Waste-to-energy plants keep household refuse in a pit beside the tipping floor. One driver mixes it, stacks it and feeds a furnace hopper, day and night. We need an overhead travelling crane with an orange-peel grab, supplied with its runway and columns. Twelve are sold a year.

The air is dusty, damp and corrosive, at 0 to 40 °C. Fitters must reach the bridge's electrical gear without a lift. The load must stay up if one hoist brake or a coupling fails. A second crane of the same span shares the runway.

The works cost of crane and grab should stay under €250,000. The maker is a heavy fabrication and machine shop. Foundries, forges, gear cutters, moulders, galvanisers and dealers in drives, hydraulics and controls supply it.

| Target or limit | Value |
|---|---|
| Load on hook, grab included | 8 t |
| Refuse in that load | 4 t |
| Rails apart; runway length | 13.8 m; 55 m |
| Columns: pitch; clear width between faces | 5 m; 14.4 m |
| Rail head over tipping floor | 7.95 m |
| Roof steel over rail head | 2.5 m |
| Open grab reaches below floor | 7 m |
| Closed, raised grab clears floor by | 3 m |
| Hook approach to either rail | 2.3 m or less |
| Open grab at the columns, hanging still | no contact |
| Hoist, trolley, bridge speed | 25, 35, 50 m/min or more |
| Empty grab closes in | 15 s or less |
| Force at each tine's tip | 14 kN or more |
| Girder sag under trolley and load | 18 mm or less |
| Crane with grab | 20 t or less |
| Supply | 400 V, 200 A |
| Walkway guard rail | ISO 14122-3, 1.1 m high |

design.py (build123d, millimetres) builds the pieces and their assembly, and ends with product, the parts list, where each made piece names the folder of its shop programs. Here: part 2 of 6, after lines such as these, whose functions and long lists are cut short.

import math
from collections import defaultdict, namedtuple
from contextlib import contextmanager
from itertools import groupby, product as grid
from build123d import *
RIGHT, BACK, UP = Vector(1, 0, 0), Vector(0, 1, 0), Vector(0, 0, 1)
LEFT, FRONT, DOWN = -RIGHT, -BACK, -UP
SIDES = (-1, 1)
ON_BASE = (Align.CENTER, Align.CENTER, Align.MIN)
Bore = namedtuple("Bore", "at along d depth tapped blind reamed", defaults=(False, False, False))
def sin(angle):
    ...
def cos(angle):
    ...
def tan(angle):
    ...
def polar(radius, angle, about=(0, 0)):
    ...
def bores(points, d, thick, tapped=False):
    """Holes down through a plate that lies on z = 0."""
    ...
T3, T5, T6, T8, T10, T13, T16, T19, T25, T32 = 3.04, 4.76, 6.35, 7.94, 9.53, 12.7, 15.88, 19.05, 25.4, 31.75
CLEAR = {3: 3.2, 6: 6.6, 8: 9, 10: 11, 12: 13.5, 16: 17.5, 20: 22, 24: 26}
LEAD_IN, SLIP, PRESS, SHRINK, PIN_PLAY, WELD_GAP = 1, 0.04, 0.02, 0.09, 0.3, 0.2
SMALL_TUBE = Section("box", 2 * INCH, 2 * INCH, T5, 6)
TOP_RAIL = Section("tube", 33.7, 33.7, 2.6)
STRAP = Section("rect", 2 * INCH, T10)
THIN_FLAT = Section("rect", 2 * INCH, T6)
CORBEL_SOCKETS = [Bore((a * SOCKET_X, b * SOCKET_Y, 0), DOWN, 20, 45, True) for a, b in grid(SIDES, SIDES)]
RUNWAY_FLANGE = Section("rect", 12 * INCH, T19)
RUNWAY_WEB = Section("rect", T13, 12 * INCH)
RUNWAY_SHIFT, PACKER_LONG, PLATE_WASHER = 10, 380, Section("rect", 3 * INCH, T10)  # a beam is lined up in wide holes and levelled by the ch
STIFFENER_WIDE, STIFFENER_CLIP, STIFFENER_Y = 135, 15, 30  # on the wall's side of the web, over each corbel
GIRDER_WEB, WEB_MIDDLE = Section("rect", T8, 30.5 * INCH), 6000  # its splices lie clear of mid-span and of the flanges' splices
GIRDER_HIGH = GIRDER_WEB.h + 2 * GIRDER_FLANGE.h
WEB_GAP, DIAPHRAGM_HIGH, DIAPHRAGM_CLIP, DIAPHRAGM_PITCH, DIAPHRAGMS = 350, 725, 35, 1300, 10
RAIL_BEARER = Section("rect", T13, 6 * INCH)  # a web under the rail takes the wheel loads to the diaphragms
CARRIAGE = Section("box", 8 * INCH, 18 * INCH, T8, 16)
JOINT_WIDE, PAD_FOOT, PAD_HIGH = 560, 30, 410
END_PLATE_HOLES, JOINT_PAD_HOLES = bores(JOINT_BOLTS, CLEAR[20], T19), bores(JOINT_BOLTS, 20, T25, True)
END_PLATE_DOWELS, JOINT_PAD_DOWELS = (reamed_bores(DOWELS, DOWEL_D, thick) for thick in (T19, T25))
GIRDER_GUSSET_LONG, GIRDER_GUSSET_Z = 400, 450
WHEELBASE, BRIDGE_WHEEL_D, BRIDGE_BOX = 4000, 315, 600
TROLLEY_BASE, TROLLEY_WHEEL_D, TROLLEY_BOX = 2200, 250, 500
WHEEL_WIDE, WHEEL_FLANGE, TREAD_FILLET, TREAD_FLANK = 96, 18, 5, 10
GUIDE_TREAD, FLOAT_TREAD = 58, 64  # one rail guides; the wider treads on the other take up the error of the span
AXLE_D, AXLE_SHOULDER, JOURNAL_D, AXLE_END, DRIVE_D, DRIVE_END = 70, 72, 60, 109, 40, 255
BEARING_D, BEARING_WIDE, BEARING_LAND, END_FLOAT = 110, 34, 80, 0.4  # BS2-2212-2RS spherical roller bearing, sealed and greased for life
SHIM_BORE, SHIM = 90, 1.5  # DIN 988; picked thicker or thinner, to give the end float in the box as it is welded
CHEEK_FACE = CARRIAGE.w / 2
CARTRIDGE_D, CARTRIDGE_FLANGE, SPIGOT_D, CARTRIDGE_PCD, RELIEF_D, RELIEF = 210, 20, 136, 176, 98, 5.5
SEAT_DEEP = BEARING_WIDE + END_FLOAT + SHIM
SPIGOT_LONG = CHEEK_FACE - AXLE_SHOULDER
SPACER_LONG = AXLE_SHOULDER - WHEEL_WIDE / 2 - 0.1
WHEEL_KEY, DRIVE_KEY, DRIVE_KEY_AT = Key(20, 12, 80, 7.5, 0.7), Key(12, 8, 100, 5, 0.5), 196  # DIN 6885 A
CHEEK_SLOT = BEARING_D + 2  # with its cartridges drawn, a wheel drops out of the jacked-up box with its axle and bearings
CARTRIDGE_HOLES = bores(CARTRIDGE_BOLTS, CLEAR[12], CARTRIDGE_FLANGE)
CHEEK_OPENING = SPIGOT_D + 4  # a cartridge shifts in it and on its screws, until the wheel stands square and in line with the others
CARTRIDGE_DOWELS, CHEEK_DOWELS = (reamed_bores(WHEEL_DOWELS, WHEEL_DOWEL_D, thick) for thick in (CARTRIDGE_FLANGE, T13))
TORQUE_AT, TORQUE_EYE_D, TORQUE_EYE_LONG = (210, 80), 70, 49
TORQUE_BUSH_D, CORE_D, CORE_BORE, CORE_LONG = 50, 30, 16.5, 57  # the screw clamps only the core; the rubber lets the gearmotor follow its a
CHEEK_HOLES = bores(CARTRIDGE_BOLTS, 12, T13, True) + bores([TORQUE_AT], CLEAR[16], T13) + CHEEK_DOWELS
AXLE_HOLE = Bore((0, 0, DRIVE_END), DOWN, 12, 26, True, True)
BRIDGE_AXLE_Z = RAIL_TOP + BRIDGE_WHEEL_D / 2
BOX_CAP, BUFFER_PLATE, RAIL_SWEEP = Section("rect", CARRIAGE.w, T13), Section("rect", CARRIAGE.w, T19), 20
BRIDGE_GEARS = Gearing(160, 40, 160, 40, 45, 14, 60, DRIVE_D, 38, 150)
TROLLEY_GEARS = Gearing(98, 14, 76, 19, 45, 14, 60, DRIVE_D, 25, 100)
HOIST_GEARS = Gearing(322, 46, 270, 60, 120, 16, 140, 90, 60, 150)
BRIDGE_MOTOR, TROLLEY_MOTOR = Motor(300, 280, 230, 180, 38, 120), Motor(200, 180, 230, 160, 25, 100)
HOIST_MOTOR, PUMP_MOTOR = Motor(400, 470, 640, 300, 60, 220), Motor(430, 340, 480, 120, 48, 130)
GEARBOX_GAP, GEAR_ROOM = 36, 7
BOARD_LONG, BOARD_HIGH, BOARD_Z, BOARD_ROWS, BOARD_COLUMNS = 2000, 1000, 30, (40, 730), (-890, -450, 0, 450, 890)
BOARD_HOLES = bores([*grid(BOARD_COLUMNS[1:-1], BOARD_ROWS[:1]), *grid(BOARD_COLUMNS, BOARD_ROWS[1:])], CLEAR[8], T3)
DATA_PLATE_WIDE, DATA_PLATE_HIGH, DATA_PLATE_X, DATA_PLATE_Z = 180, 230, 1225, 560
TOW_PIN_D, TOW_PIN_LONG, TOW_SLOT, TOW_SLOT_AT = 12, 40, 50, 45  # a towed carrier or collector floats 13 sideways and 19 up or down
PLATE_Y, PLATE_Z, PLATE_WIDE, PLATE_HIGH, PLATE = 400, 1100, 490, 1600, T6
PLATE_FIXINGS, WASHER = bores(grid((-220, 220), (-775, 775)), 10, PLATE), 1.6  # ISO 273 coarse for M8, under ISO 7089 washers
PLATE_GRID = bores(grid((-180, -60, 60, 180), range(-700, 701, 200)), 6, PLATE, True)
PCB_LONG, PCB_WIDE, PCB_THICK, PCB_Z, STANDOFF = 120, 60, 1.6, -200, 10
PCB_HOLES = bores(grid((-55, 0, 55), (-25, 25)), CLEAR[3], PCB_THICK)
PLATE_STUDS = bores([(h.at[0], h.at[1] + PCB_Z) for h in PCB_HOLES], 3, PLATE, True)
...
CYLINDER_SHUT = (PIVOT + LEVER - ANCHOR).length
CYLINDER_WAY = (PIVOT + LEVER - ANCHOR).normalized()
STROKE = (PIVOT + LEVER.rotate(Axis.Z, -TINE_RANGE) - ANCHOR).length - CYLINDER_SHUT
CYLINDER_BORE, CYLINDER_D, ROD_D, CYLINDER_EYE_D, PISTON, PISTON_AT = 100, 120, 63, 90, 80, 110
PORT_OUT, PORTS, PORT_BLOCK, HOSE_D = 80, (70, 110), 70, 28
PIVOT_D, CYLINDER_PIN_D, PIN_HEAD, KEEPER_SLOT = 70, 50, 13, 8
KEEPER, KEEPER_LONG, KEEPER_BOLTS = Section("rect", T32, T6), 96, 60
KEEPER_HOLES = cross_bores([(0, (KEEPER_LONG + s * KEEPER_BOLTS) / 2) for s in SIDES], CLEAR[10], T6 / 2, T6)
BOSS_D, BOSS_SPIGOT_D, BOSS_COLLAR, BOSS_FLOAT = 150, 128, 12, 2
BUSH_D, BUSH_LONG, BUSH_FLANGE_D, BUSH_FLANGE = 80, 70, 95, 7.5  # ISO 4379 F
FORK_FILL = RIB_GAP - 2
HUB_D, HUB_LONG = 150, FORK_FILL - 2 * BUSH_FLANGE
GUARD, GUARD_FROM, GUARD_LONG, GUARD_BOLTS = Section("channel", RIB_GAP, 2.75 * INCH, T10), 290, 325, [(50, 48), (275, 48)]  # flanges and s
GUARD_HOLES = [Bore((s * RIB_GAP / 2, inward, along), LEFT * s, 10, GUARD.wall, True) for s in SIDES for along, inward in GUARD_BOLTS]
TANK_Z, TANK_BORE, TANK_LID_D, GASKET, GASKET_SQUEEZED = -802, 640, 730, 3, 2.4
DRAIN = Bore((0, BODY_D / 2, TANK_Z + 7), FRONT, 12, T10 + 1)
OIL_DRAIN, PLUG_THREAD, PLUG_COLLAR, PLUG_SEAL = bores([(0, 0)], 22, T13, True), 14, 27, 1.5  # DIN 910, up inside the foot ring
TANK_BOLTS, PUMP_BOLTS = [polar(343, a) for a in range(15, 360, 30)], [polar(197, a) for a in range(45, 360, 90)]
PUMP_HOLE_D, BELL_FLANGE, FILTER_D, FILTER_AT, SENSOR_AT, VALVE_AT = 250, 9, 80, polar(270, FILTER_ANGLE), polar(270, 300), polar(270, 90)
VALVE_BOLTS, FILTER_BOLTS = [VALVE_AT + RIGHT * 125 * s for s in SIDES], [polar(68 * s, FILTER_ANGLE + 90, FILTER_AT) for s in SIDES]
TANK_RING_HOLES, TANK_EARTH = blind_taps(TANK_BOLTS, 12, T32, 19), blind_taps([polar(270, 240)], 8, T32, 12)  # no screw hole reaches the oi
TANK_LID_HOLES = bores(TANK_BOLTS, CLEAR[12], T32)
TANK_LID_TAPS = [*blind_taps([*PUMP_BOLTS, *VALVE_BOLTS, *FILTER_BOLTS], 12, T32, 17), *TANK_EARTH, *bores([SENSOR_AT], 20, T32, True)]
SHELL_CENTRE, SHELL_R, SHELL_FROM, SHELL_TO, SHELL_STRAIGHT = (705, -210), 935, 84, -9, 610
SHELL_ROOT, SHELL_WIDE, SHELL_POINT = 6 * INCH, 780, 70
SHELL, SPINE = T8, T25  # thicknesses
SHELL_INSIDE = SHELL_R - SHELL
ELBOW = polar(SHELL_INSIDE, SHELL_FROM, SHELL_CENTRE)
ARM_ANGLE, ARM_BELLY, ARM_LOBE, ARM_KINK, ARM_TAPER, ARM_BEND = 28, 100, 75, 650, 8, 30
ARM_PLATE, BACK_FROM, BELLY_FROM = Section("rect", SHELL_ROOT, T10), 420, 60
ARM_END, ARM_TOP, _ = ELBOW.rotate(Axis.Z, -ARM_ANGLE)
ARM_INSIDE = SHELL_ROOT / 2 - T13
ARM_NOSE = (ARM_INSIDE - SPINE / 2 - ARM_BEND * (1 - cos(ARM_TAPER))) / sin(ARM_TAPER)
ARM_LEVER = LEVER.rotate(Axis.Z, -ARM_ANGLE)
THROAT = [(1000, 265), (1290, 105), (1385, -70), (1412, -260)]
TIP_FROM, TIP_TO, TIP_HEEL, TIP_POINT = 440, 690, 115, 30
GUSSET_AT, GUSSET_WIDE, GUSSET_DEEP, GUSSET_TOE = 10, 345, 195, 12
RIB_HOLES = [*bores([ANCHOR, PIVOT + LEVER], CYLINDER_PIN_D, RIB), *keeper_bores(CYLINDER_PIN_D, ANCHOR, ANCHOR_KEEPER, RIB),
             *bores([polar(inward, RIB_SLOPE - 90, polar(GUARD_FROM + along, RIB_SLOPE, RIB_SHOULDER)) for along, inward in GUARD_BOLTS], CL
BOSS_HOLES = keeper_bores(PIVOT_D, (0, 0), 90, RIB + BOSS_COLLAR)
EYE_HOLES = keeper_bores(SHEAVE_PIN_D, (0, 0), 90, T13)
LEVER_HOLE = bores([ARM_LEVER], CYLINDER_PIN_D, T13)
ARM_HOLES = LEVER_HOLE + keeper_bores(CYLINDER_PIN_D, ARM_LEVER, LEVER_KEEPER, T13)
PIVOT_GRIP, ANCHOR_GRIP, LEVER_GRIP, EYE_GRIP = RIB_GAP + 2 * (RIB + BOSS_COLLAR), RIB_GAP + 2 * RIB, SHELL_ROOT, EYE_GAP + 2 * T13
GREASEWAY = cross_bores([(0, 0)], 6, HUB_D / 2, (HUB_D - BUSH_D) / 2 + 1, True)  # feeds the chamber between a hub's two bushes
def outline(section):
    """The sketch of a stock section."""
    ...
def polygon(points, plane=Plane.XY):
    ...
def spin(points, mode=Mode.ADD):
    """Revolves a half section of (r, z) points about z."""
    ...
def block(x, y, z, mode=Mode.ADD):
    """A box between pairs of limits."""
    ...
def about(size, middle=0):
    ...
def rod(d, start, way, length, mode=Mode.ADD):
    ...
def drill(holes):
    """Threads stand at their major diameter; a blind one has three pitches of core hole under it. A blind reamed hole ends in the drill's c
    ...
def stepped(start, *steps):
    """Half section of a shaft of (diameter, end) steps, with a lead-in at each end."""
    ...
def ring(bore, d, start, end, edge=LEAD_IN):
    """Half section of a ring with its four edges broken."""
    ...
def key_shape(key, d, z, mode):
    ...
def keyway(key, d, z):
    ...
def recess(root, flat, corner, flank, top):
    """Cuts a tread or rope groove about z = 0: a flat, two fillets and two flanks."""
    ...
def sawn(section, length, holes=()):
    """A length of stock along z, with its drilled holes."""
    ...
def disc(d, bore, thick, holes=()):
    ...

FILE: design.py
def make_end_tie():
    return sawn(SMALL_TUBE, CROSS_LONG)


def make_fence_post():
    return sawn(FENCE_POST, FENCE_HIGH)


def make_fence_rail():
    return sawn(TOP_RAIL, 2 * TRAY_LONG)


def make_return_rail():
    return sawn(STRAP, RETURN_LONG)


def make_tray_hanger():
    return sawn(THIN_FLAT, TRAY_HANGER)


def make_box_stand():
    return sawn(BOX_STAND, BOX_STAND_HIGH, BOX_STAND_HOLES)


def make_tow_post():
    return sawn(GUARD_POST, TOW_HIGH)


def make_tow_arm():
    return sawn(GUARD_POST, TOW_ARM_LONG)


def make_block_side():
    return sawn(BLOCK_SIDE, 2 * BLOCK_INSIDE, BLOCK_SIDE_HOLE)


def make_keeper():
    return sawn(KEEPER, KEEPER_LONG, KEEPER_HOLES)


def make_cylinder_guard():
    return sawn(GUARD, GUARD_LONG, GUARD_HOLES)


def make_arm_back():
    return sawn(ARM_PLATE, ARM_END - BACK_FROM)


def make_arm_belly():
    return sawn(ARM_PLATE, ARM_KINK - BELLY_FROM)


def make_guard_post():
    with BuildPart() as part:
        extrude(outline(GUARD_POST), GUARD_POST_HIGH + GUARD_POST.w)
        split(bisect_by=Plane((0, 0, GUARD_POST_HIGH), z_dir=(-sin(GUARD_POST_MITRE), 0, cos(GUARD_POST_MITRE))), keep=Keep.BOTTOM)
    return part.part


# ======== Plates of the bridge and the trolley


def make_runway_packer():
    with BuildPart() as part:
        Box(RUNWAY_FLANGE.w, PACKER_LONG, T10, align=ON_BASE)
        drill(bores([socket.at for socket in CORBEL_SOCKETS], CLEAR[20], T10))
    return part.part


def make_runway_stiffener():
    with BuildPart() as part:
        with BuildSketch() as sketch:
            Rectangle(STIFFENER_WIDE, RUNWAY_WEB.h, align=(Align.MIN, Align.CENTER))
            chamfer(sketch.vertices().group_by(Axis.X)[0], STIFFENER_CLIP)
        extrude(amount=T13)
    return part.part


def make_diaphragm():
    """Hangs from the top flange, astride the rail's bearer, and stays free of the bottom flange."""
    with BuildPart() as part:
        with BuildSketch() as sketch:
            Rectangle(WEB_GAP, DIAPHRAGM_HIGH, align=(Align.CENTER, Align.MAX))
            chamfer(sketch.vertices().group_by(Axis.Y)[-1], DIAPHRAGM_CLIP)
            Rectangle(RAIL_BEARER.w + WELD_GAP, RAIL_BEARER.h, align=(Align.CENTER, Align.MAX), mode=Mode.SUBTRACT)
        extrude(amount=T6)
    return part.part


def gusset(long, deep):
    with BuildPart() as part:
        with BuildSketch():
            Polygon((0, 0), (long, 0), (long, GUSSET_TOE), (0, deep), align=None)
        extrude(amount=T10)
    return part.part


def make_girder_gusset():
    return gusset(GIRDER_GUSSET_LONG, (JOINT_WIDE - WEB_GAP) / 2 - GIRDER_WEB.w)


def tow_plate(length):
    """A strip along y; the towed pin floats in its slot, about the origin."""
    with BuildPart() as part:
        with BuildSketch():
            with Locations((0, -TOW_SLOT_AT)):
                RectangleRounded(TOW_DROP.w, length, 5, align=(Align.CENTER, Align.MIN))
            SlotOverall(TOW_SLOT, TOW_PIN_D + 2 * PIN_PLAY, rotation=90, mode=Mode.SUBTRACT)
        extrude(amount=TOW_DROP.h)
    return part.part


def make_tow_drop():
    return tow_plate(TOW_DROP_LONG)


def make_collector_fork():
    return tow_plate(FORK_LONG)


def make_girder_end_plate():
    with BuildPart() as part:
        with BuildSketch():
            Rectangle(JOINT_WIDE, GIRDER_HIGH, align=(Align.CENTER, Align.MIN))
        extrude(amount=T19)
        drill(END_PLATE_HOLES + END_PLATE_DOWELS)
    return part.part


def make_joint_pad():
    with BuildPart() as part:
        with BuildSketch(), Locations((0, PAD_FOOT)):
            Rectangle(JOINT_WIDE, PAD_HIGH, align=(Align.CENTER, Align.MIN))
        extrude(amount=T25)
        drill(JOINT_PAD_HOLES + JOINT_PAD_DOWELS)
    return part.part


def wheel_cheek(length, high, axle):
    """The opening is no seat: the cartridge bears on the cheek's face and on two dowels."""
    with BuildPart() as part:
        with BuildSketch():
            with Locations((0, -axle)):
                Rectangle(length, high - BOX_CAP.h, align=(Align.CENTER, Align.MIN))
            Circle(CHEEK_OPENING / 2, mode=Mode.SUBTRACT)
            Rectangle(CHEEK_SLOT, axle, align=(Align.CENTER, Align.MAX), mode=Mode.SUBTRACT)
        extrude(amount=T13)
        drill(CHEEK_HOLES)
    return part.part


def make_bridge_cheek():
    return wheel_cheek(BRIDGE_BOX, CARRIAGE.h, BRIDGE_AXLE_Z)


def make_trolley_cheek():
    return wheel_cheek(TROLLEY_BOX, SIDE_BEAM.h, TROLLEY_AXLE_Z - FRAME_FOOT)


def make_rating_board():
    with BuildPart() as part:
        with BuildSketch():
            RectangleRounded(BOARD_LONG, BOARD_HIGH, 5, align=(Align.CENTER, Align.MIN))
        extrude(amount=T3)
        drill(BOARD_HOLES)
    return part.part


def name_plate(wide, high):
    with BuildPart() as part:
        with BuildSketch():
            RectangleRounded(wide, high, 5)
        extrude(amount=T3)
    return part.part


def make_data_plate():
    return name_plate(DATA_PLATE_WIDE, DATA_PLATE_HIGH)


def make_mounting_plate():
    with BuildPart() as part:
        with BuildSketch():
            RectangleRounded(PLATE_WIDE, PLATE_HIGH, 5)
        extrude(amount=PLATE)
        drill([*PLATE_FIXINGS, *PLATE_GRID, *PLATE_STUDS])
    return part.part


def make_coil_board():
    """Switches +24 V to the coils of the brakes, the grab valve and the horn, and reports each output back."""
    with BuildPart() as part:
        with BuildSketch():
            Rectangle(PCB_LONG, PCB_WIDE)
        extrude(amount=PCB_THICK)
        drill(PCB_HOLES)
    return part.part


def make_deck():
    (left, right), (front, back), (neck, tip) = DECK_X, DECK_Y, DECK_TONGUE
    with BuildPart() as part:
        with BuildSketch() as sketch:
            Polygon((left, front), (neck, front), (neck, tip), (right, tip), (right, back), (left, back), align=None)
            fillet(sketch.vertices(), 10)
        extrude(amount=T19)
        drill(DECK_HOLES + DECK_BRAKE_HOLES + DECK_EARTH + DECK_TAPS)
    return part.part


def folded_channel(wide, high, thick, bend, plane):
    """The section of a sheet with two edges bent up."""
    with BuildSketch(plane) as sketch:
        Rectangle(wide, high, align=(Align.CENTER, Align.MIN))
        fillet(sketch.vertices().group_by(Axis.Y)[0], bend + thick)
        with Locations((0, thick)):
            RectangleRounded(wide - 2 * thick, 2 * high, bend, align=(Align.CENTER, Align.MIN), mode=Mode.SUBTRACT)
    return sketch.sketch


def make_service_tray():
    """A pan with open corners; a grating lies over its window."""
    with BuildPart() as part:
        extrude(folded_channel(TRAY_WIDE, TRAY_HIGH, T3, SHEET_BEND, Plane.XZ), TRAY_LONG / 2 - TRAY_CORNER, both=True)
        extrude(folded_channel(TRAY_LONG, TRAY_HIGH, T3, SHEET_BEND, Plane.YZ), TRAY_WIDE / 2 - TRAY_CORNER, both=True)
        with BuildSketch():
            RectangleRounded(TRAY_WIDE - 2 * TRAY_LEDGE, TRAY_LONG - 2 * TRAY_LEDGE, TRAY_CORNER)
        extrude(amount=T3, mode=Mode.SUBTRACT)
    return part.part


def make_shaft_guard():
    """A hood, lying on its roof, with two feet; the brake reaches in from -x."""
    half, toe = SHIELD_WIDE / 2, SHIELD_WIDE / 2 + SHIELD_FOOT
    with BuildPart() as part:
        with BuildSketch(Plane.XZ.offset(-SHIELD_Y[1])) as sketch:
            Polygon((0, 0), (half, 0), (half, SHIELD_HIGH - T3), (toe, SHIELD_HIGH - T3), (toe, SHIELD_HIGH), (half - T3, SHIELD_HIGH), (half - T3, T3), (0, T3), align=None)
            for corners, radius in (([(half, 0), (half - T3, SHIELD_HIGH)], SHEET_BEND + T3), ([(half - T3, T3), (half, SHIELD_HIGH - T3)], SHEET_BEND)):
                fillet([sketch.vertices().sort_by_distance(corner)[0] for corner in corners], radius)
            mirror(about=Plane.YZ)
        extrude(amount=SHIELD_Y[1] - SHIELD_Y[0])
        block((-toe, -SHIELD_NOTCH_X), (SHIELD_NOTCH_Y, SHIELD_Y[1]), (0, SHIELD_HIGH), Mode.SUBTRACT)
        block((-toe, 0), (SHIELD_STEP_Y, SHIELD_Y[1]), (SHIELD_HIGH - SHIELD_STEP, SHIELD_HIGH), Mode.SUBTRACT)
        drill(bores(SHIELD_BOLTS, CLEAR[8], SHIELD_HIGH))
    return part.part


def eye_plate(reach):
    """A lug about its pin; its welded edge lies at y = reach."""
    with BuildPart() as part:
        with BuildSketch():
            Circle(EYE_WIDE / 2)
            Rectangle(EYE_WIDE, reach, align=(Align.CENTER, Align.MIN))
            Circle((SHEAVE_PIN_D + PIN_PLAY) / 2, mode=Mode.SUBTRACT)
        extrude(amount=T13)
        drill(EYE_HOLES)
    return part.part


def make_equaliser_hanger():
    return eye_plate(HANGER_DROP)


def make_lifting_lug():
    return eye_plate(LUG_HIGH)


# ======== Wheel sets


def wheel(d, tread):
    with BuildPart() as part:
        spin(ring(AXLE_D, d + 2 * WHEEL_FLANGE, *about(WHEEL_WIDE)))
        recess(d / 2, tread, TREAD_FILLET, TREAD_FLANK, d / 2 + WHEEL_FLANGE)
        keyway(WHEEL_KEY, AXLE_D, about(WHEEL_WIDE))
    return part.part


def make_bridge_wheel():
    return wheel(BRIDGE_WHEEL_D, GUIDE_TREAD)


def make_bridge_float_wheel():
    return wheel(BRIDGE_WHEEL_D, FLOAT_TREAD)


def make_trolley_wheel():
    return wheel(TROLLEY_WHEEL_D, GUIDE_TREAD)


def make_trolley_float_wheel():
    return wheel(TROLLEY_WHEEL_D, FLOAT_TREAD)


AXLE_STEPS = [(JOURNAL_D + PRESS, -AXLE_SHOULDER), (AXLE_D + SHRINK, WHEEL_WIDE / 2), (BEARING_LAND, AXLE_SHOULDER)]  # the wheel stops on the collar


def make_idler_axle():
    with BuildPart() as part:
        spin(stepped(-AXLE_END, *AXLE_STEPS, (JOURNAL_D + PRESS, AXLE_END)))
        key_shape(WHEEL_KEY, AXLE_D, 0, Mode.SUBTRACT)
    return part.part


def make_drive_axle():
    with BuildPart() as part:
        spin(stepped(-AXLE_END, *AXLE_STEPS, (JOURNAL_D + PRESS, AXLE_END), (JOURNAL_D - 2, CHEEK_FACE + GEARBOX_GAP), (DRIVE_D - SLIP, DRIVE_END)))
        key_shape(WHEEL_KEY, AXLE_D, 0, Mode.SUBTRACT)
        key_shape(DRIVE_KEY, DRIVE_D, DRIVE_KEY_AT, Mode.SUBTRACT)
        drill([AXLE_HOLE])
    return part.part


def cartridge(bore):
    """A bearing housing; z = 0 is the face that bears on the cheek."""
    mouth, spigot, seat = -SPIGOT_LONG, SPIGOT_D / 2, (BEARING_D + PRESS) / 2
    shoulder = mouth + SEAT_DEEP
    with BuildPart() as part:
        spin([(bore / 2, shoulder + RELIEF), (RELIEF_D / 2, shoulder + RELIEF), (RELIEF_D / 2, shoulder), (seat, shoulder), (seat, mouth + LEAD_IN),
              (seat + LEAD_IN, mouth), (spigot - LEAD_IN, mouth), (spigot, mouth + LEAD_IN), (spigot, 0), (CARTRIDGE_D / 2, 0),
              (CARTRIDGE_D / 2, CARTRIDGE_FLANGE - LEAD_IN), (CARTRIDGE_D / 2 - LEAD_IN, CARTRIDGE_FLANGE), (bore / 2, CARTRIDGE_FLANGE)])
        drill(CARTRIDGE_HOLES + CARTRIDGE_DOWELS)
    return part.part


def make_closed_cartridge():
    return cartridge(0)


def make_open_cartridge():
    return cartridge(JOURNAL_D)


def make_wheel_spacer():
    with BuildPart() as part:
        spin(ring(AXLE_D + PIN_PLAY, BEARING_LAND, 0, SPACER_LONG, 0.5))
    return part.part


# ======== Winch and hook block


def drum_blank(stock=0):
    """About its middle, with a bored seat for a hub in each end."""
    plain, crest, seat, bore, floor = DRUM_PLAIN_D / 2, DRUM_CREST_D / 2 + stock, DRUM_SEAT_D / 2, DRUM_BORE / 2, DRUM_HALF - DRUM_SEAT_DEEP
    end = [(plain, GROOVES_FROM), (crest, GROOVES_FROM), (crest, GROOVES_TO), (plain, GROOVES_TO), (plain, DRUM_HALF), (seat, DRUM_HALF), (seat, floor), (bore, floor)]
    with BuildPart() as part:
        spin([*end, *((r, -z) for r, z in end[::-1])])
    return part.part


def groove_turn(left):
    root, rise = DRUM_ROOT_D / 2, GROOVE_DEEP + 0.3
    half = math.sqrt(GROOVE_SEAT**2 - (GROOVE_SEAT - rise)**2)
    with BuildSketch(Plane.XZ) as seat:
        with BuildLine():
            ThreePointArc((root + rise, -half), (root, 0), (root + rise, half))
            Line((root + rise, half), (root + rise, -half))
        make_face()
    with BuildPart() as turn:
        with BuildLine() as path:
            Helix(GROOVE_PITCH, GROOVE_PITCH, root, lefthand=left)
        sweep(seat.sketch, path.line, is_frenet=True)
    return turn.part


def make_rope_drum():
    """A right-hand groove toward -z and a left-hand one toward +z; both pass +x at each whole pitch from the middle."""
    blank, grooves = drum_blank(), [groove_turn(s > 0) for s in SIDES]
    with BuildPart() as part:
        add(blank)
        drill(DRUM_HOLES)
        for s, groove in zip(SIDES, grooves):
            turns = [(0, 0, min(s * k, s * (k + 1)) * GROOVE_PITCH) for k in range(GROOVES_FROM // GROOVE_PITCH, GROOVES_TO // GROOVE_PITCH + 1)]
            for apart in (turns[::2], turns[1::2]):
                with Locations(*apart):
                    add(groove, clean=False, mode=Mode.SUBTRACT)
    return part.part


def make_drum_hub():
    """z = 0 bears on the drum's end; spigot and boss point into the drum, and the flange keeps the rope on."""
    bore, spigot, rim, boss = STUB_D / 2, (DRUM_SEAT_D - 2 * SLIP) / 2, DRUM_FLANGE_D / 2, DRUM_BOSS_D / 2
    root = (boss + (DRUM_BOSS_LONG - DRUM_SPIGOT) * tan(DRAFT), -DRUM_SPIGOT)
    with BuildPart() as part:
        with BuildSketch(Plane.XZ) as sketch:
            Polygon((bore, -DRUM_BOSS_LONG), (boss, -DRUM_BOSS_LONG), root, (spigot - LEAD_IN, -DRUM_SPIGOT), (spigot, LEAD_IN - DRUM_SPIGOT), (spigot, 0), (rim - LEAD_IN, 0), (rim, LEAD_IN),
                    (rim, DRUM_FLANGE - LEAD_IN), (rim - LEAD_IN, DRUM_FLANGE), (bore + LEAD_IN, DRUM_FLANGE), (bore, DRUM_FLANGE - LEAD_IN), align=None)
            fillet(sketch.vertices().sort_by_distance(root)[0], DRUM_BOSS_FILLET)
        revolve(axis=Axis.Z)
        keyway(HUB_KEY, STUB_D, (-DRUM_BOSS_LONG, DRUM_FLANGE))
        drill(DRUM_HUB_HOLES + DRUM_HUB_DOWELS)
    return part.part


STUB_STEPS = [(STUB_D + SHRINK, STUB_SEAT_END), (STUB_COLLAR_D, STUB_SEAT_END + STUB_COLLAR), (STUB_D, STUB_SHOULDER), (STUB_JOURNAL_D + PRESS, STUB_END)]  # the hub stops on the collar


def make_tail_stub():
    with BuildPart() as part:
        spin(stepped(STUB_FROM, *STUB_STEPS, (NOSE_D, STUB_END + NOSE_LONG)))
        key_shape(HUB_KEY, STUB_D, HUB_KEY_AT, Mode.SUBTRACT)
        drill([NOSE_BORE, NOSE_PIN_HOLE])
    return part.part


def make_drive_stub():
    with BuildPart() as part:
        spin(stepped(STUB_FROM, *STUB_STEPS, (STUB_JOURNAL_D - 1, REDUCER_FACE), (HOIST_GEARS.bore - SLIP, DRIVE_STUB_END)))
        key_shape(HUB_KEY, STUB_D, HUB_KEY_AT, Mode.SUBTRACT)
        key_shape(DRUM_KEY, HOIST_GEARS.bore, DRUM_KEY_AT, Mode.SUBTRACT)
        drill([STUB_HOLE])
    return part.part


def make_drive_shaft():
    with BuildPart() as part:
        spin(stepped(0, (SHAFT_D - SLIP, SHAFT_SEAT), (SHAFT_BAR, SHAFT_LONG - SHAFT_SEAT), (SHAFT_D - SLIP, SHAFT_LONG)))
        for z in (SHAFT_KEY_IN, SHAFT_LONG - SHAFT_KEY_IN):
            key_shape(SHAFT_KEY, SHAFT_D, z, Mode.SUBTRACT)
    return part.part


def make_torque_sleeve():
    """Its length sets the squeeze of the two rubbers."""
    with BuildPart() as part:
        spin(stepped(0, (SLEEVE_D, SLEEVE_LONG), (RUBBER_D, SLEEVE_LONG + SLEEVE_HEAD)))
        drill(bores([(0, 0)], CLEAR[20], SLEEVE_LONG + SLEEVE_HEAD))
    return part.part


def make_bearing_spacer():
    return disc(INNER_RING_D, SHEAVE_PIN_D + PIN_PLAY, T3)

def sheave_blank(d):
    """The bearing is pressed in as far as its first snap ring."""
    half, hub, seat, rim = SHEAVE_WIDE / 2, SHEAVE_HUB / 2, SHEAVE_BORE / 2, d / 2 + SHEAVE_RIM
    side = [(rim, half - LEAD_IN), (rim - LEAD_IN, half), (HUB_RECESS_D / 2, half), (HUB_RECESS_D / 2, hub), (seat + LEAD_IN, hub), (seat, hub - LEAD_IN)]
    with BuildPart() as part:
        spin([*side, *((r, -z) for r, z in side[::-1])])
    return part.part


def sheave_web(d):
    """Thins a sheave to a cast web with round holes, between its boss and its rim."""
    boss, rim, face, lean = SHEAVE_BOSS_D / 2, (d - ROPE_D) / 2 - UNDER_GROOVE, SHEAVE_WEB / 2, SHEAVE_WIDE * tan(DRAFT)
    with BuildSketch(Plane.XZ) as pockets:
        Polygon((boss + lean, face), (rim - lean, face), (rim, face + SHEAVE_WIDE), (boss, face + SHEAVE_WIDE), align=None)
        fillet(pockets.vertices().group_by(Axis.Y)[0], WEB_FILLET)
        mirror(about=Plane.XZ)
    revolve(pockets.sketch, Axis.Z, mode=Mode.SUBTRACT)
    hole = (rim - boss) // 4
    with PolarLocations((boss + rim) / 2, WEB_HOLES, 180 / WEB_HOLES), Locations(Rot(0, 0, 0), Rot(180, 0, 0)):
        Cone(hole, hole + lean, SHEAVE_WIDE, align=ON_BASE, mode=Mode.SUBTRACT)


def sheave(d):
    blank = sheave_blank(d)
    with BuildPart() as part:
        add(blank)
        sheave_web(d)
        recess((d - ROPE_D) / 2, 0, SHEAVE_SEAT, SHEAVE_FLANK, d / 2 + SHEAVE_RIM)
    return part.part


def make_sheave():
    return sheave(SHEAVE_D)


def make_equaliser():
    return sheave(EQUALISER_D)


def make_block_cheek():
    with BuildPart() as part:
        with BuildSketch() as sketch:
            Polygon(*BLOCK_OUTLINE, *((-x, z) for x, z in BLOCK_OUTLINE[::-1]), align=None)
            fillet(sketch.vertices(), 40)
            Circle((SHEAVE_PIN_D + PIN_PLAY) / 2, mode=Mode.SUBTRACT)
            with Locations((0, CROSSHEAD_Z)):
                Circle(TRUNNION_D / 2, mode=Mode.SUBTRACT)
        extrude(amount=T13)
    return part.part


def make_block_axle():
    with BuildPart() as part:
        spin(stepped(-BLOCK_AXLE_END, (SHEAVE_PIN_D - SLIP, -BLOCK_INSIDE), (BLOCK_AXLE_D, BLOCK_INSIDE), (SHEAVE_PIN_D - SLIP, BLOCK_AXLE_END)))
        drill(BLOCK_AXLE_HOLES)
    return part.part


def make_axle_cap():
    with BuildPart() as part:
        spin(stepped(0, (CAP_D, CAP_THICK)))
        drill(bores([(0, 0)], CLEAR[20], CAP_THICK))
    return part.part


def make_sheave_cover():
    return disc(COVER_D, SHEAVE_PIN_D + PIN_PLAY, T5)


def make_block_plate():
    return name_plate(BLOCK_PLATE_WIDE, BLOCK_PLATE_HIGH)


def rolled(radius, thick, wide, arc):
    """A strip rolled about z to this outside radius."""
    with BuildPart() as part:
        with BuildSketch(Plane.XZ), Locations((radius, 0)):
            Rectangle(thick, wide, align=(Align.MAX, Align.MIN))
        revolve(axis=Axis.Z, revolution_arc=arc)
    return part.part


def cover_rim(arc):
    """The rope leaves between skirt and hood."""
    return rolled(COVER_D / 2, RIM_THICK, COVER_RIM, arc)


def make_cover_skirt():
    return cover_rim(SKIRT_ARC)


def make_cover_hood():
    return cover_rim(HOOD_ARC)


def make_crosshead():
    shoulder, end, trunnion = BLOCK_INSIDE - 0.5, BLOCK_INSIDE + T13 + LEAD_IN, TRUNNION_D - PIN_PLAY
    with BuildPart() as part:
        spin(stepped(-end, (trunnion, -shoulder), (CROSSHEAD_D, shoulder), (trunnion, end)))
        for s, flat in zip(SIDES, (COLLAR_SEAT, CROSSHEAD_FLAT)):
            block((s * CROSSHEAD_THICK / 2, s * CROSSHEAD_D), about(CROSSHEAD_D), about(flat), Mode.SUBTRACT)
        rod(SHANK_D + 1, (CROSSHEAD_THICK / 2, 0, 0), LEFT, CROSSHEAD_THICK, Mode.SUBTRACT)
    return part.part


# ======== Grab body


def make_grab_tube():
    with BuildPart() as part:
        with BuildSketch(Plane.XY.offset(BODY_TOP)):
            Circle(BODY_D / 2)
            Circle(BODY_BORE / 2, mode=Mode.SUBTRACT)
        extrude(amount=-BODY_HIGH)
        for angle, arc, foot, high in BODY_WINDOWS:
            with BuildSketch(Plane.XZ.rotated((0, 0, angle - arc / 2))), Locations((BODY_D / 2, foot)):
                Rectangle(4 * T10, high, align=(Align.CENTER, Align.MIN))
            revolve(axis=Axis.Z, revolution_arc=arc, mode=Mode.SUBTRACT)
        drill([*GRAB_BOX_HOLES, *HATCH_TAPS, DRAIN])
    return part.part


def make_filter_hatch():
    blank = rolled(BODY_D / 2 + T3, T3, HATCH_HIGH, HATCH_ARC)
    with BuildPart() as part:
        add(blank)
        drill(HATCH_HOLES)
    return part.part


def make_grab_plate():
    return rolled(BODY_D / 2 + T3, T3, GRAB_PLATE_HIGH, GRAB_PLATE_ARC)


def make_grab_lid():
    return disc(LID_D, 0, T32, LID_HOLES + CABLE_GRIP_TAPS)


def make_lid_flange():
    return disc(LID_D, BODY_BORE, T25, LID_FLANGE_HOLES)


def make_tank_floor():
    return disc(BODY_D - T10, 0, T13, OIL_DRAIN)


def make_foot_ring():
    return disc(FOOT_RING_D, FOOT_RING_BORE, T25)


def make_tank_ring():
    """Its rim is dressed to fit the rolled tube."""
    return disc(BODY_BORE - WELD_GAP, TANK_BORE, T32, TANK_RING_HOLES)


def make_tank_gasket():
    return disc(TANK_LID_D, TANK_BORE, GASKET, bores(TANK_BOLTS, CLEAR[12], GASKET))


def make_tank_lid():
    return disc(TANK_LID_D, PUMP_HOLE_D, T32, [*TANK_LID_HOLES, *bores([FILTER_AT], FILTER_D + 4, T32), *bores([VALVE_AT], 2 * HOSE_D, T32), *TANK_LID_TAPS])


def make_rib():
    hoses = ANCHOR + CYLINDER_WAY * HOSE_HOLE_AT[0] + CYLINDER_WAY.rotate(Axis.Z, 90) * HOSE_HOLE_AT[1]
    with BuildPart() as part:
        with BuildSketch() as sketch:
            Polygon((RIB_ROOT, BODY_TOP), (RIB_ROOT, RIB_FOOT), RIB_TOE, RIB_KNEE, RIB_SHOULDER, align=None)
            for corner, radius in ((RIB_TOE, 80), (RIB_KNEE, RIB_KNEE_R)):
                fillet(sketch.vertices().sort_by_distance(corner)[0], radius)
            with Locations(PIVOT):
                RegularPolygon(BOSS_SPIGOT_D / 2 + BOSS_FLOAT, 8, major_radius=False, mode=Mode.SUBTRACT)  # the boss covers it
            with Locations(hoses):
                Circle(HOSE_HOLE_D / 2, mode=Mode.SUBTRACT)
        extrude(amount=RIB)
        drill(RIB_HOLES)
    return part.part


def make_pivot_boss():
    """Bored to size. A fork's two bosses float in their ribs and are welded last, on one mandrel; the pin's play covers the 0.2 that this leaves."""
    top, bore = RIB + BOSS_COLLAR, PIVOT_D / 2
    with BuildPart() as part:
        spin([(bore, LEAD_IN), (bore + LEAD_IN, 0), (BOSS_SPIGOT_D / 2, 0), (BOSS_SPIGOT_D / 2, RIB), (BOSS_D / 2, RIB), (BOSS_D / 2, top), (bore + LEAD_IN, top), (bore, top - LEAD_IN)])
        drill(BOSS_HOLES)
    return part.part


def keeper_pin(d, grip, play):
    """A pin through a grip that starts at z = 0, slotted on +y for its keeper."""
    with BuildPart() as part:
        Cylinder((d - play) / 2, grip + PIN_HEAD, align=ON_BASE)
        chamfer(part.edges().sort_by(Axis.Z)[0], LEAD_IN)
        block(about(d), (d / 2 - KEEPER_SLOT, d), about(T8, grip + T6 / 2), Mode.SUBTRACT)
    return part.part


def make_pivot_pin():
    return keeper_pin(PIVOT_D, PIVOT_GRIP, PIN_PLAY)


def make_anchor_pin():
    return keeper_pin(CYLINDER_PIN_D, ANCHOR_GRIP, PIN_PLAY)


def make_lever_pin():
    return keeper_pin(CYLINDER_PIN_D, LEVER_GRIP, PIN_PLAY)


def make_eye_pin():
    return keeper_pin(SHEAVE_PIN_D, EYE_GRIP, SLIP)


# ======== Tine


def on_blade(along, inward):
    """A point by its distance along the shell's straight end and in from its inner face."""
    return polar(along, SHELL_TO - 90, polar(SHELL_INSIDE - inward, SHELL_TO, SHELL_CENTRE))


def on_arm(along, across):
    return Vector(along, across).rotate(Axis.Z, ARM_ANGLE)


def make_tine_shell():
    """A diamond-shaped plate, rolled from its root to its widest line."""
    stations = 16
    with BuildPart() as part:
        for k in range(stations + 1):
            angle = SHELL_FROM + (SHELL_TO - SHELL_FROM) * k / stations
            with BuildSketch(Plane(polar(SHELL_R - SHELL / 2, angle, SHELL_CENTRE), x_dir=UP, z_dir=polar(1, angle - 90))):
                Rectangle(SHELL_ROOT + (SHELL_WIDE - SHELL_ROOT) * k / stations, SHELL)
        loft()
        with BuildSketch(Plane(on_blade(0, 0), x_dir=polar(1, SHELL_TO - 90), z_dir=polar(1, SHELL_TO))):
            Polygon((0, -SHELL_WIDE / 2), (SHELL_STRAIGHT, -SHELL_POINT / 2), (SHELL_STRAIGHT, SHELL_POINT / 2), (0, SHELL_WIDE / 2), align=None)
        extrude(amount=SHELL)
    return part.part


def make_tine_spine():
    throat = on_arm(ARM_KINK + 50, -ARM_BELLY)
    with BuildPart() as part:
        with BuildSketch():
            with BuildLine():
                Polyline(throat, on_arm(BACK_FROM, -ARM_BELLY), on_arm(BACK_FROM, ARM_TOP), ELBOW)
                RadiusArc(ELBOW, on_blade(0, 0), SHELL_INSIDE)
                Polyline(on_blade(0, 0), on_blade(TIP_FROM, 0), on_blade(TIP_FROM, TIP_HEEL), THROAT[-1])
                ThreePointArc(*THROAT[1:])
                ThreePointArc(throat, *THROAT[:2])
            make_face()
        extrude(amount=SPINE, dir=UP)
    return part.part


def make_tine_tip():
    with BuildPart() as part:
        with BuildSketch() as sketch:
            Polygon((TIP_FROM, 0), (TIP_TO, 0), (TIP_TO, TIP_POINT), (TIP_FROM, TIP_HEEL), align=None)
            fillet(sketch.vertices().group_by(Axis.X)[-1], 8)
        extrude(amount=T32)
    return part.part


def make_tine_gusset():
    return gusset(GUSSET_WIDE, GUSSET_DEEP)


def arm_side_outline(end):
    """The arm's side in the flat, as far as end."""
    way = math.degrees(math.atan2(ARM_LEVER.Y, ARM_LEVER.X) + math.acos((ARM_BELLY - ARM_LOBE) / ARM_LEVER.length))
    with BuildSketch() as sketch:
        Polygon((0, -ARM_BELLY), (end, -ARM_BELLY), (end, ARM_TOP), (ARM_LEVER.X, ARM_TOP), polar(ARM_LOBE, way, ARM_LEVER), polar(ARM_BELLY, way), align=None)
        Circle(ARM_BELLY)
        Circle((HUB_D + WELD_GAP) / 2, mode=Mode.SUBTRACT)
        with Locations(ARM_LEVER):
            Circle(ARM_LOBE)
    return sketch.sketch


def arm_side(toward, holes):
    """Its nose is bent up (1) or down (-1) until it meets the spine."""
    hinge = Axis((ARM_KINK, 0, T13 / 2 + toward * (ARM_BEND + T13 / 2)), FRONT * toward)
    kink = polygon([(-ARM_BELLY, 0), (ARM_TOP, 0), (ARM_TOP, T13), (-ARM_BELLY, T13)], Plane.YZ.offset(ARM_KINK))
    with BuildPart() as part:
        extrude(arm_side_outline(ARM_KINK), T13)
        revolve(kink, hinge, ARM_TAPER)
        extrude(kink.rotate(hinge, ARM_TAPER), ARM_NOSE)
        drill(holes)
    return part.part


def make_arm_side():
    return arm_side(1, LEVER_HOLE)


def make_arm_keeper_side():
    return arm_side(-1, ARM_HOLES)


def make_tine_hub():
    with BuildPart() as part:
        Cylinder(HUB_D / 2, HUB_LONG)
        Hole(BUSH_D / 2)
        drill(GREASEWAY)
    return part.part


# ======== Bought drives: gears are drawn as their pitch cylinders


def gearbox_wide(g):
    return 2 * g.wall + 2 * g.face + 3 * GEAR_ROOM


def lay_centre(g):
    return g.wheel + g.lay_pinion


def input_centre(g):
    return sum(g[:4])


def gear(radius, g, stage):
    rod(2 * radius - PIN_PLAY, (0, 0, g.wall + GEAR_ROOM + stage * (g.face + GEAR_ROOM)), UP, g.face)


def gearbox_outline(g, grow):
    """Three circles along y, one about each shaft, and their common tangents."""
    circles = [(0, g.wheel + 4 + grow), (lay_centre(g), g.lay_wheel + 4 + grow), (input_centre(g), g.nose - g.wall + grow)]
    with BuildSketch() as sketch:
        for y, r in circles:
            with Locations((0, y)):
                Circle(r)
        for (a, ra), (b, rb) in zip(circles, circles[1:]):
            lean = math.degrees(math.asin((ra - rb) / (b - a)))
            Polygon(polar(ra, lean, (0, a)), polar(rb, lean, (0, b)), polar(rb, 180 - lean, (0, b)), polar(ra, 180 - lean, (0, a)), align=None)
    return sketch.sketch


def gearbox_shell(g):
    wide = gearbox_wide(g)
    extrude(gearbox_outline(g, g.wall), wide)
    extrude(Pos(0, 0, g.wall) * gearbox_outline(g, 0), wide - 2 * g.wall, mode=Mode.SUBTRACT)
    rod(g.hub + 0.1, (0, 0, 0), UP, wide, Mode.SUBTRACT)
    rod(g.journal + 0.1, (0, lay_centre(g), 3), UP, wide - 6, Mode.SUBTRACT)
    rod(g.journal + 0.1, (0, input_centre(g), 3), UP, wide, Mode.SUBTRACT)


def travel_case(g):
    foot, top = about(TORQUE_EYE_LONG, CORE_LONG / 2 - GEARBOX_GAP)
    with BuildPart() as part:
        block((0, TORQUE_AT[0]), about(44, TORQUE_AT[1]), (0, top))
        rod(TORQUE_EYE_D, (*TORQUE_AT, foot), UP, TORQUE_EYE_LONG)
        rod(TORQUE_BUSH_D, (*TORQUE_AT, foot), UP, TORQUE_EYE_LONG, Mode.SUBTRACT)
        gearbox_shell(g)
    return part.part


def make_torque_bush():
    with BuildPart() as part:
        spin(ring(CORE_D, TORQUE_BUSH_D + 2 * PRESS, *about(TORQUE_EYE_LONG, CORE_LONG / 2)))
    return part.part


def make_bush_core():
    return disc(CORE_D, CORE_BORE, CORE_LONG)


def hollow_output(g, key, bore):
    """Hollow shaft and wheel; bore is the stretch of z that takes the driven shaft."""
    with BuildPart() as part:
        rod(g.hub, (0, 0, 0), UP, gearbox_wide(g))
        gear(g.wheel, g, 0)
        rod(g.bore, (0, 0, bore[0]), UP, bore[1] - bore[0], Mode.SUBTRACT)
        rod(CLEAR[12], (0, 0, 0), UP, gearbox_wide(g), Mode.SUBTRACT)
        keyway(key, g.bore, bore)
    return part.part


def layshaft(g):
    with BuildPart() as part:
        rod(g.journal, (0, 0, 3.2), UP, gearbox_wide(g) - 6.4)
        gear(g.lay_pinion, g, 0)
        gear(g.lay_wheel, g, 1)
    return part.part


def motor_frame(m, box_way=BACK, open_end=True):
    """Flange on z = 0, finned frame, terminal box and fan cowl."""
    shield, fin, sheet, end = 18, 0.07 * m.body, 2, m.length + m.cowl
    outside, bore, gap = m.body / 2, m.shaft / 2 + 0.05, m.body / 4 + 0.5
    with BuildSketch(Plane.XY.offset(5 * shield)) as fins, PolarLocations(outside - fin, 24, 7.5):
        Rectangle(2 * fin - 2, 5)
    with BuildSketch(Plane.XY.offset(end)) as slots, PolarLocations(0.64 * outside, 18):
        Rectangle(0.45 * outside, 8)
    extrude(fins.sketch, m.length - 6 * shield)
    with Locations(Plane(box_way * (outside - 3 * fin) + UP * (m.length / 2 + shield), x_dir=UP, z_dir=box_way)):
        Box(m.box, m.box, 3 * fin + m.box / 2, align=ON_BASE)
    spin([(bore, 0), (m.flange / 2, 0), (m.flange / 2, shield), (outside - fin, shield), (outside - fin, m.length - 5), (outside, m.length - 5),
          (outside, end - 12), (outside - 12, end), (0, end), (0, end - sheet), (outside - 13, end - sheet), (outside - sheet, end - 13), (outside - sheet, m.length),
          (bore, m.length), (bore, m.length - 2 * shield), (gap, m.length - 2 * shield), (gap, 2 * shield), (bore, 2 * shield)])
    if open_end:
        extrude(slots.sketch, -sheet, mode=Mode.SUBTRACT)


def motor_rotor(m, nose):
    """Shaft, cage and fan."""
    rod(m.shaft, (0, 0, -nose), UP, nose + m.length + m.cowl - 12)
    rod(m.body / 2, (0, 0, 36.3), UP, m.length - 72.6)
    with Locations((0, 0, m.length + m.cowl - 62)), PolarLocations(0.2 * m.body, 6):
        Box(0.4 * m.body, 3, 24)


def travel_motor(m):
    with BuildPart() as part:
        motor_frame(m)
    return part.part


def travel_rotor(m, g):
    nose = g.wall + GEAR_ROOM + g.face
    with BuildPart() as part:
        motor_rotor(m, nose)
        rod(2 * g.pinion - PIN_PLAY, (0, 0, -nose), UP, g.face)
        rod(0.6 * m.body, (0, 0, m.length + 0.3), UP, 10)  # brake disc
    return part.part


def travel_brake(m):
    disc_r, bore = 0.3 * m.body + 1, m.shaft / 2 + 4
    with BuildPart() as part:
        spin([(disc_r, 0), (disc_r + 14, 0), (disc_r + 14, 62), (bore, 62), (bore, 10.6), (disc_r, 10.6)])
    return part.part


def encoder(m):
    """Hollow-shaft encoder on the inside of the cowl."""
    with BuildPart() as part:
        rod(m.shaft + 34, (0, 0, 0), DOWN, 38)
        rod(m.shaft + 0.2, (0, 0, -6), DOWN, 32, Mode.SUBTRACT)
    return part.part


def make_bridge_gearbox():
    return travel_case(BRIDGE_GEARS)


def make_bridge_output():
    return hollow_output(BRIDGE_GEARS, DRIVE_KEY, (0, gearbox_wide(BRIDGE_GEARS) - 20))


def make_bridge_layshaft():
    return layshaft(BRIDGE_GEARS)


def make_bridge_motor():
    return travel_motor(BRIDGE_MOTOR)


def make_bridge_rotor():
    return travel_rotor(BRIDGE_MOTOR, BRIDGE_GEARS)


def make_bridge_brake():
    return travel_brake(BRIDGE_MOTOR)


def make_bridge_encoder():
    return encoder(BRIDGE_MOTOR)


def make_trolley_gearbox():
    return travel_case(TROLLEY_GEARS)


def make_trolley_output():
    return hollow_output(TROLLEY_GEARS, DRIVE_KEY, (0, gearbox_wide(TROLLEY_GEARS) - 20))


def make_trolley_layshaft():
    return layshaft(TROLLEY_GEARS)


def make_trolley_motor():
    return travel_motor(TROLLEY_MOTOR)


def make_trolley_rotor():
    return travel_rotor(TROLLEY_MOTOR, TROLLEY_GEARS)


def make_trolley_brake():
    return travel_brake(TROLLEY_MOTOR)


def make_trolley_encoder():
    return encoder(TROLLEY_MOTOR)


def make_hoist_gearbox():
    """It rides on the drum's shaft; an arm at the input end takes the torque, and floats between two rubbers."""
    reach, under, across = TORQUE_X - DRUM_X, SHAFT_HEIGHT - RUBBER_SQUEEZED, REDUCER_FACE + gearbox_wide(HOIST_GEARS) - TORQUE_Y
    with BuildPart() as part:
        block((under - TORQUE_ARM, under), (reach - 260, reach + 60), about(120, across))
        block((0, under), (reach - 260, reach - 70), about(120, across))
        drill([Bore((under, reach, across), LEFT, SLEEVE_D + 8, TORQUE_ARM)])
        gearbox_shell(HOIST_GEARS)
        for y in (lay_centre(HOIST_GEARS), input_centre(HOIST_GEARS)):
            rod(170, (0, y, 0), DOWN, 14)  # bearing caps
    return part.part


def make_torque_rubber():
    return disc(RUBBER_D, SLEEVE_D, RUBBER_HIGH)


def make_hoist_output():
    return hollow_output(HOIST_GEARS, DRUM_KEY, (12, gearbox_wide(HOIST_GEARS)))


def make_hoist_layshaft():
    return layshaft(HOIST_GEARS)


def make_hoist_input():
    end = gearbox_wide(HOIST_GEARS) + MOTOR_NOSE
    with BuildPart() as part:
        rod(SHAFT_D, (0, 0, 3.2), UP, end - 3.2)
        gear(HOIST_GEARS.pinion, HOIST_GEARS, 1)
        key_shape(SHAFT_KEY, SHAFT_D, end - SHAFT_KEY_IN, Mode.ADD)
    return part.part


def make_hoist_motor():
    """The cowl covers brake disc, fan and encoder. It draws air from below, and the brake's shoes reach in from +x."""
    m = HOIST_MOTOR
    end = m.length + m.cowl
    with BuildPart() as part:
        block(about(430), (-SHAFT_HEIGHT, MOTOR_FOOT - SHAFT_HEIGHT), (105, 505))
        block(about(240), (-SHAFT_HEIGHT, -140), (105, 505))
        motor_frame(m, polar(1, TERMINAL_BOX_ANGLE), open_end=False)
        block(about(m.body), (-m.body, -SHAFT_HEIGHT), (0, m.length - 10), Mode.SUBTRACT)
        block((BRAKE_LEVER_X - BRAKE_LEVER / 2 - 5, m.body), about(m.body), about(BRAKE_JAWS + 10, MOTOR_FACE - MOTOR_BRAKE_Y), Mode.SUBTRACT)
        with Locations((0, 0, end - 34)), PolarLocations(m.body / 2, 40, 190, 160, endpoint=True):
            Box(10, 10, 36, mode=Mode.SUBTRACT)
        for x, y in COWL_GLANDS:
            rod(30, (x, y, end), UP, GLAND_HIGH)
        for x, z in MOTOR_FEET:
            rod(18.5, (x, -SHAFT_HEIGHT, z), BACK, MOTOR_FOOT, Mode.SUBTRACT)
            block(about(120, x * 1.2), (MOTOR_FOOT - SHAFT_HEIGHT, -115), about(90, z), Mode.SUBTRACT)
    return part.part


def make_hoist_rotor():
    with BuildPart() as part:
        motor_rotor(HOIST_MOTOR, MOTOR_NOSE)
        rod(BRAKE_DISC_D, (0, 0, MOTOR_FACE - MOTOR_BRAKE_Y - BRAKE_DISC / 2), UP, BRAKE_DISC)
        key_shape(SHAFT_KEY, SHAFT_D, SHAFT_KEY_IN - MOTOR_NOSE, Mode.ADD)
    return part.part


def make_hoist_encoder():
    return encoder(HOIST_MOTOR)


def coupling(disc_at=None):
    """Two keyed hubs and a flexible ring; the shafts end against its web."""
    hub_d, ring_d, long = 120, 180, 230
    with BuildPart() as part:
        Cylinder(hub_d / 2, long)
        Cylinder(ring_d / 2, 70)
        if disc_at:
            rod(BRAKE_DISC_D, (0, 0, disc_at - BRAKE_DISC / 2), UP, BRAKE_DISC)
        for s in SIDES:
            rod(SHAFT_D, (0, 0, s * COUPLING_WEB / 2), UP * s, long, Mode.SUBTRACT)
            keyway(SHAFT_KEY, SHAFT_D, (s * COUPLING_WEB / 2, s * long))
    return part.part


def make_brake_coupling():
    return coupling(BRAKE_Y - SHAFT_FROM - SHAFT_LONG - COUPLING_WEB / 2)


def make_shaft_coupling():
    return coupling()


def make_hoist_brake():
    """Thruster disc brake, drawn lifted; the origin lies at the level of its foot, under the disc's centre."""
    lift, inside, spring_z, spring_end, bow = BRAKE_DISC / 2 + 1, 34, 550, 430, 95
    with BuildPart() as part:
        block((190, 415), about(330), (0, MOTOR_FOOT))
        for s in SIDES:
            block(about(BRAKE_LEVER, BRAKE_LEVER_X), (s * inside, s * BRAKE_JAWS / 2), (MOTOR_FOOT, BRAKE_HIGH))
            block((140, BRAKE_LEVER_X + BRAKE_LEVER / 2), (s * lift, s * inside), about(130, SHAFT_HEIGHT))  # shoes
        rod(24, (BRAKE_LEVER_X, -68, BRAKE_HIGH - 20), BACK, 158)  # wear adjuster
        block((155, THRUSTER_X + 15), about(2 * inside), (BRAKE_HIGH - 32, BRAKE_HIGH - 4))  # crank
        block((BRAKE_LEVER_X, THRUSTER_X), about(2 * inside), about(40, 445))  # centring link
        rod(THRUSTER_D, (THRUSTER_X, 0, MOTOR_FOOT), UP, 420)
        rod(26, (THRUSTER_X, 0, MOTOR_FOOT), UP, BRAKE_HIGH - 2 * MOTOR_FOOT)
        block(about(BRAKE_LEVER, BRAKE_LEVER_X), about(2 * inside), about(50, spring_z))
        for d, start, end in ((36, BRAKE_LEVER_X, spring_end), (14, spring_end, 500)):  # spring tube and torque screw
            rod(d, (start, 0, spring_z), RIGHT, end - start)
        block(about(20, spring_end), about(40), about(74, spring_z))  # spring plate
        with BuildSketch(Plane((spring_end, 0, spring_z))):  # hand release
            Circle(6)
        revolve(axis=Axis((spring_end - bow, 0, spring_z), FRONT), revolution_arc=90)
        drill(bores(BRAKE_FEET, CLEAR[16], MOTOR_FOOT))
    return part.part


def make_cable_reel():
    """Foot, slip-ring housing, gearbox and upright torque motor; the spool's axis is y."""
    with BuildPart() as part:
        rod(REEL_CASE_D, (0, -55, REEL_HEIGHT), BACK, 150)
        fillet(part.edges().filter_by(GeomType.CIRCLE).sort_by(Axis.Y)[0], 25)
        block(about(MACHINE_PAD_LONG), about(110), (0, MOTOR_FOOT))
        block(about(280), about(100), (0, 120))
        rod(380, (0, 95, REEL_HEIGHT), BACK, SPOOL_FROM - 100)
        with Locations((90, 190, REEL_HEIGHT)):
            Cylinder(62, 520, align=ON_BASE)
            with Locations((0, 0, 290)), PolarLocations(68, 16):
                Box(24, 4, 190, align=ON_BASE)
            with Locations((0, 0, 480)):
                Cylinder(84, 90, align=ON_BASE)
        rod(80.1, (0, 0, REEL_HEIGHT), BACK, SPOOL_FROM, Mode.SUBTRACT)
        rod(204, (0, -20.2, REEL_HEIGHT), BACK, 100.4, Mode.SUBTRACT)
        drill(bores([(s * MACHINE_PAD_BOLTS / 2, 0) for s in SIDES], CLEAR[16], MOTOR_FOOT))
    return part.part


def make_reel_spool():
    flange, core, sheet = 330, REEL_CORE_D / 2, 6
    with BuildPart() as part:
        spin([(0, -20), (100, -20), (100, 80), (40, 80), (40, SPOOL_FROM), (flange, SPOOL_FROM), (flange, SPOOL_FROM + sheet), (core, SPOOL_FROM + sheet),
              (core, SPOOL_TO - sheet), (flange, SPOOL_TO - sheet), (flange, SPOOL_TO), (core - sheet, SPOOL_TO), (core - sheet, SPOOL_FROM + 2 * sheet), (0, SPOOL_FROM + 2 * sheet)])
    return part.part


def make_pump_motor():
    with BuildPart() as part:
        motor_frame(PUMP_MOTOR, FRONT)
        drill(bores(PUMP_BOLTS, CLEAR[12], 18))
    return part.part


def make_pump_rotor():
    with BuildPart() as part:
        motor_rotor(PUMP_MOTOR, 330)
        rod(100, (0, 0, -40), DOWN, 90)  # coupling
        rod(120, (0, 0, -200), DOWN, 110)  # cylinder barrel
    return part.part


def make_pump():
    """Bell housing, axial piston pump and suction strainer, hanging in the oil."""
    rim, pilot, bore = PUMP_MOTOR.flange / 2, PUMP_HOLE_D / 2 - 1.5, PUMP_MOTOR.shaft / 2 + 0.05
    with BuildPart() as part:
        spin([(rim, 0), (rim, -BELL_FLANGE), (pilot, -BELL_FLANGE), (pilot, -24), (90, -160), (90, -360), (25, -360), (25, -410), (55, -410), (55, -480), (0, -480),
              (0, -332), (bore, -332), (bore, -311), (62, -311), (62, -199), (bore, -199), (bore, -150), (80, -150), (pilot - 12, 0)])
        drill([Bore(at, DOWN, CLEAR[12], BELL_FLANGE) for at in PUMP_BOLTS])
    return part.part


def make_valve_block():
    with BuildPart() as part:
        block(about(280), about(80), (0, 18))
        block(about(150), (-40, 58), (0, 120))
        block(about(70), about(60), (120, 180))
        rod(48, (-110, 0, 152), RIGHT, 220)  # open and close solenoids
        drill(bores([at - VALVE_AT for at in VALVE_BOLTS], CLEAR[12], 18))
    return part.part


def make_return_filter():
    with BuildPart() as part:
        with BuildSketch():
            SlotOverall(170, 96, rotation=FILTER_ANGLE + 90)
        extrude(amount=18)
        rod(92, (0, 0, 18), UP, 80)
        rod(FILTER_D, (0, 0, 0), DOWN, 300)
        drill(bores([at - FILTER_AT for at in FILTER_BOLTS], CLEAR[12], 18))
    return part.part


def make_oil_sensor():
    with BuildPart() as part:
        spin([(0, 70), (18, 70), (18, 0), (10, 0), (10, -14), (6, -14), (6, -300), (0, -300)])
    return part.part


def cylinder_eye(wide, z):
    rod(CYLINDER_EYE_D, (0, -wide / 2, z), BACK, wide)
    rod(CYLINDER_PIN_D, (0, -wide / 2, z), BACK, wide, Mode.SUBTRACT)


def make_cylinder_barrel():
    """From its upper pin along z; the tee ports and the rod side's oil duct face +x."""
    gland = PISTON_AT + PISTON + STROKE
    with BuildPart() as part:
        rod(CYLINDER_D, (0, 0, 60), UP, gland)
        block(about(60), about(60), (0, 60))
        block((30, PORT_OUT + 20), about(PORT_BLOCK), (PORTS[0] - 20, PORTS[1] + 20))
        block(about(20, CYLINDER_D / 2 + 6), about(20), (PORTS[1], gland))
        cylinder_eye(FORK_FILL, 0)
        rod(CYLINDER_BORE, (0, 0, PISTON_AT), UP, PISTON + STROKE, Mode.SUBTRACT)
        rod(ROD_D + 0.1, (0, 0, gland), UP, 60, Mode.SUBTRACT)
    return part.part


def make_cylinder_rod():
    with BuildPart() as part:
        rod(CYLINDER_BORE - 0.1, (0, 0, PISTON_AT), UP, PISTON)
        rod(ROD_D, (0, 0, PISTON_AT), UP, CYLINDER_SHUT - PISTON_AT)
        cylinder_eye(2 * ARM_INSIDE - 3, CYLINDER_SHUT)
    return part.part


# ======== Bought bearings and lifting tackle


def barrel_race(bore, land, wide, grow=0):
    """Half section of a spherical roller bearing's inner ring with its two inclined rows of rollers."""
    edge, half = land / 2 + grow, wide / 2
    return [(bore / 2, -half), (edge, -half), (edge + 2, 0), (edge, half), (bore / 2, half)]


def make_wheel_bearing_inner():
    with BuildPart() as part:
        spin(barrel_race(JOURNAL_D, BEARING_LAND + 10, BEARING_WIDE))
    return part.part


def make_wheel_bearing_outer():
    with BuildPart() as part:
        Cylinder(BEARING_D / 2, BEARING_WIDE)
        spin(barrel_race(0, BEARING_LAND + 10, BEARING_WIDE, 0.06), Mode.SUBTRACT)
    return part.part


def make_bearing_shim():
    return disc(BEARING_D - PIN_PLAY, SHIM_BORE, SHIM)


def make_sheave_bearing_inner():
    with BuildPart() as part:
        Cylinder(INNER_RING_D / 2, SHEAVE_BEARING_WIDE)
        Cylinder(49, 32)
        Cylinder(SHEAVE_PIN_D / 2, SHEAVE_BEARING_WIDE, mode=Mode.SUBTRACT)
    return part.part


def make_sheave_bearing_outer():
    groove = disc(SNAP_D, SNAP_BORE, SNAP_THICK + 0.2)
    with BuildPart() as part:
        Cylinder(SHEAVE_BEARING_D / 2, OUTER_RING_WIDE)
        Cylinder(INNER_RING_D / 2 + 1, OUTER_RING_WIDE, mode=Mode.SUBTRACT)
        Cylinder(49.05, 32.2, mode=Mode.SUBTRACT)
        with Locations(*((0, 0, z - 0.1) for z in SNAP_AT)):
            add(groove, mode=Mode.SUBTRACT)
    return part.part


def make_snap_ring():
    with BuildPart() as part:
        Cylinder(SNAP_D / 2, SNAP_THICK, align=ON_BASE)
        Hole(SNAP_BORE / 2)
        block((0, SNAP_D), about(6), (0, SNAP_THICK), Mode.SUBTRACT)
    return part.part


def make_pivot_bush():
    """z = 0 is the back of its flange."""
    bore, seat, flange, end = PIVOT_D / 2, BUSH_D / 2 + 2 * PRESS, BUSH_FLANGE_D / 2, BUSH_LONG - BUSH_FLANGE
    with BuildPart() as part:
        spin([(bore, -BUSH_FLANGE), (flange, -BUSH_FLANGE), (flange, 0), (seat, 0), (seat, end - 2 * LEAD_IN), (seat - LEAD_IN, end), (bore, end)])
    return part.part


PLUMMER_TAPS = [Bore((s * 85, -PLUMMER_BODY / 2, PLUMMER_HEIGHT), BACK, 8, 18, True) for s in SIDES]
PLUMMER_FEET = [(s * PLUMMER_BOLTS / 2, 0) for s in SIDES]
LOAD_CELL_HIGH = SHAFT_HEIGHT - PLUMMER_HEIGHT
LOAD_CELL_TAPS = [Bore((x, y, LOAD_CELL_HIGH), DOWN, 24, 25, True) for x, y in PLUMMER_FEET]
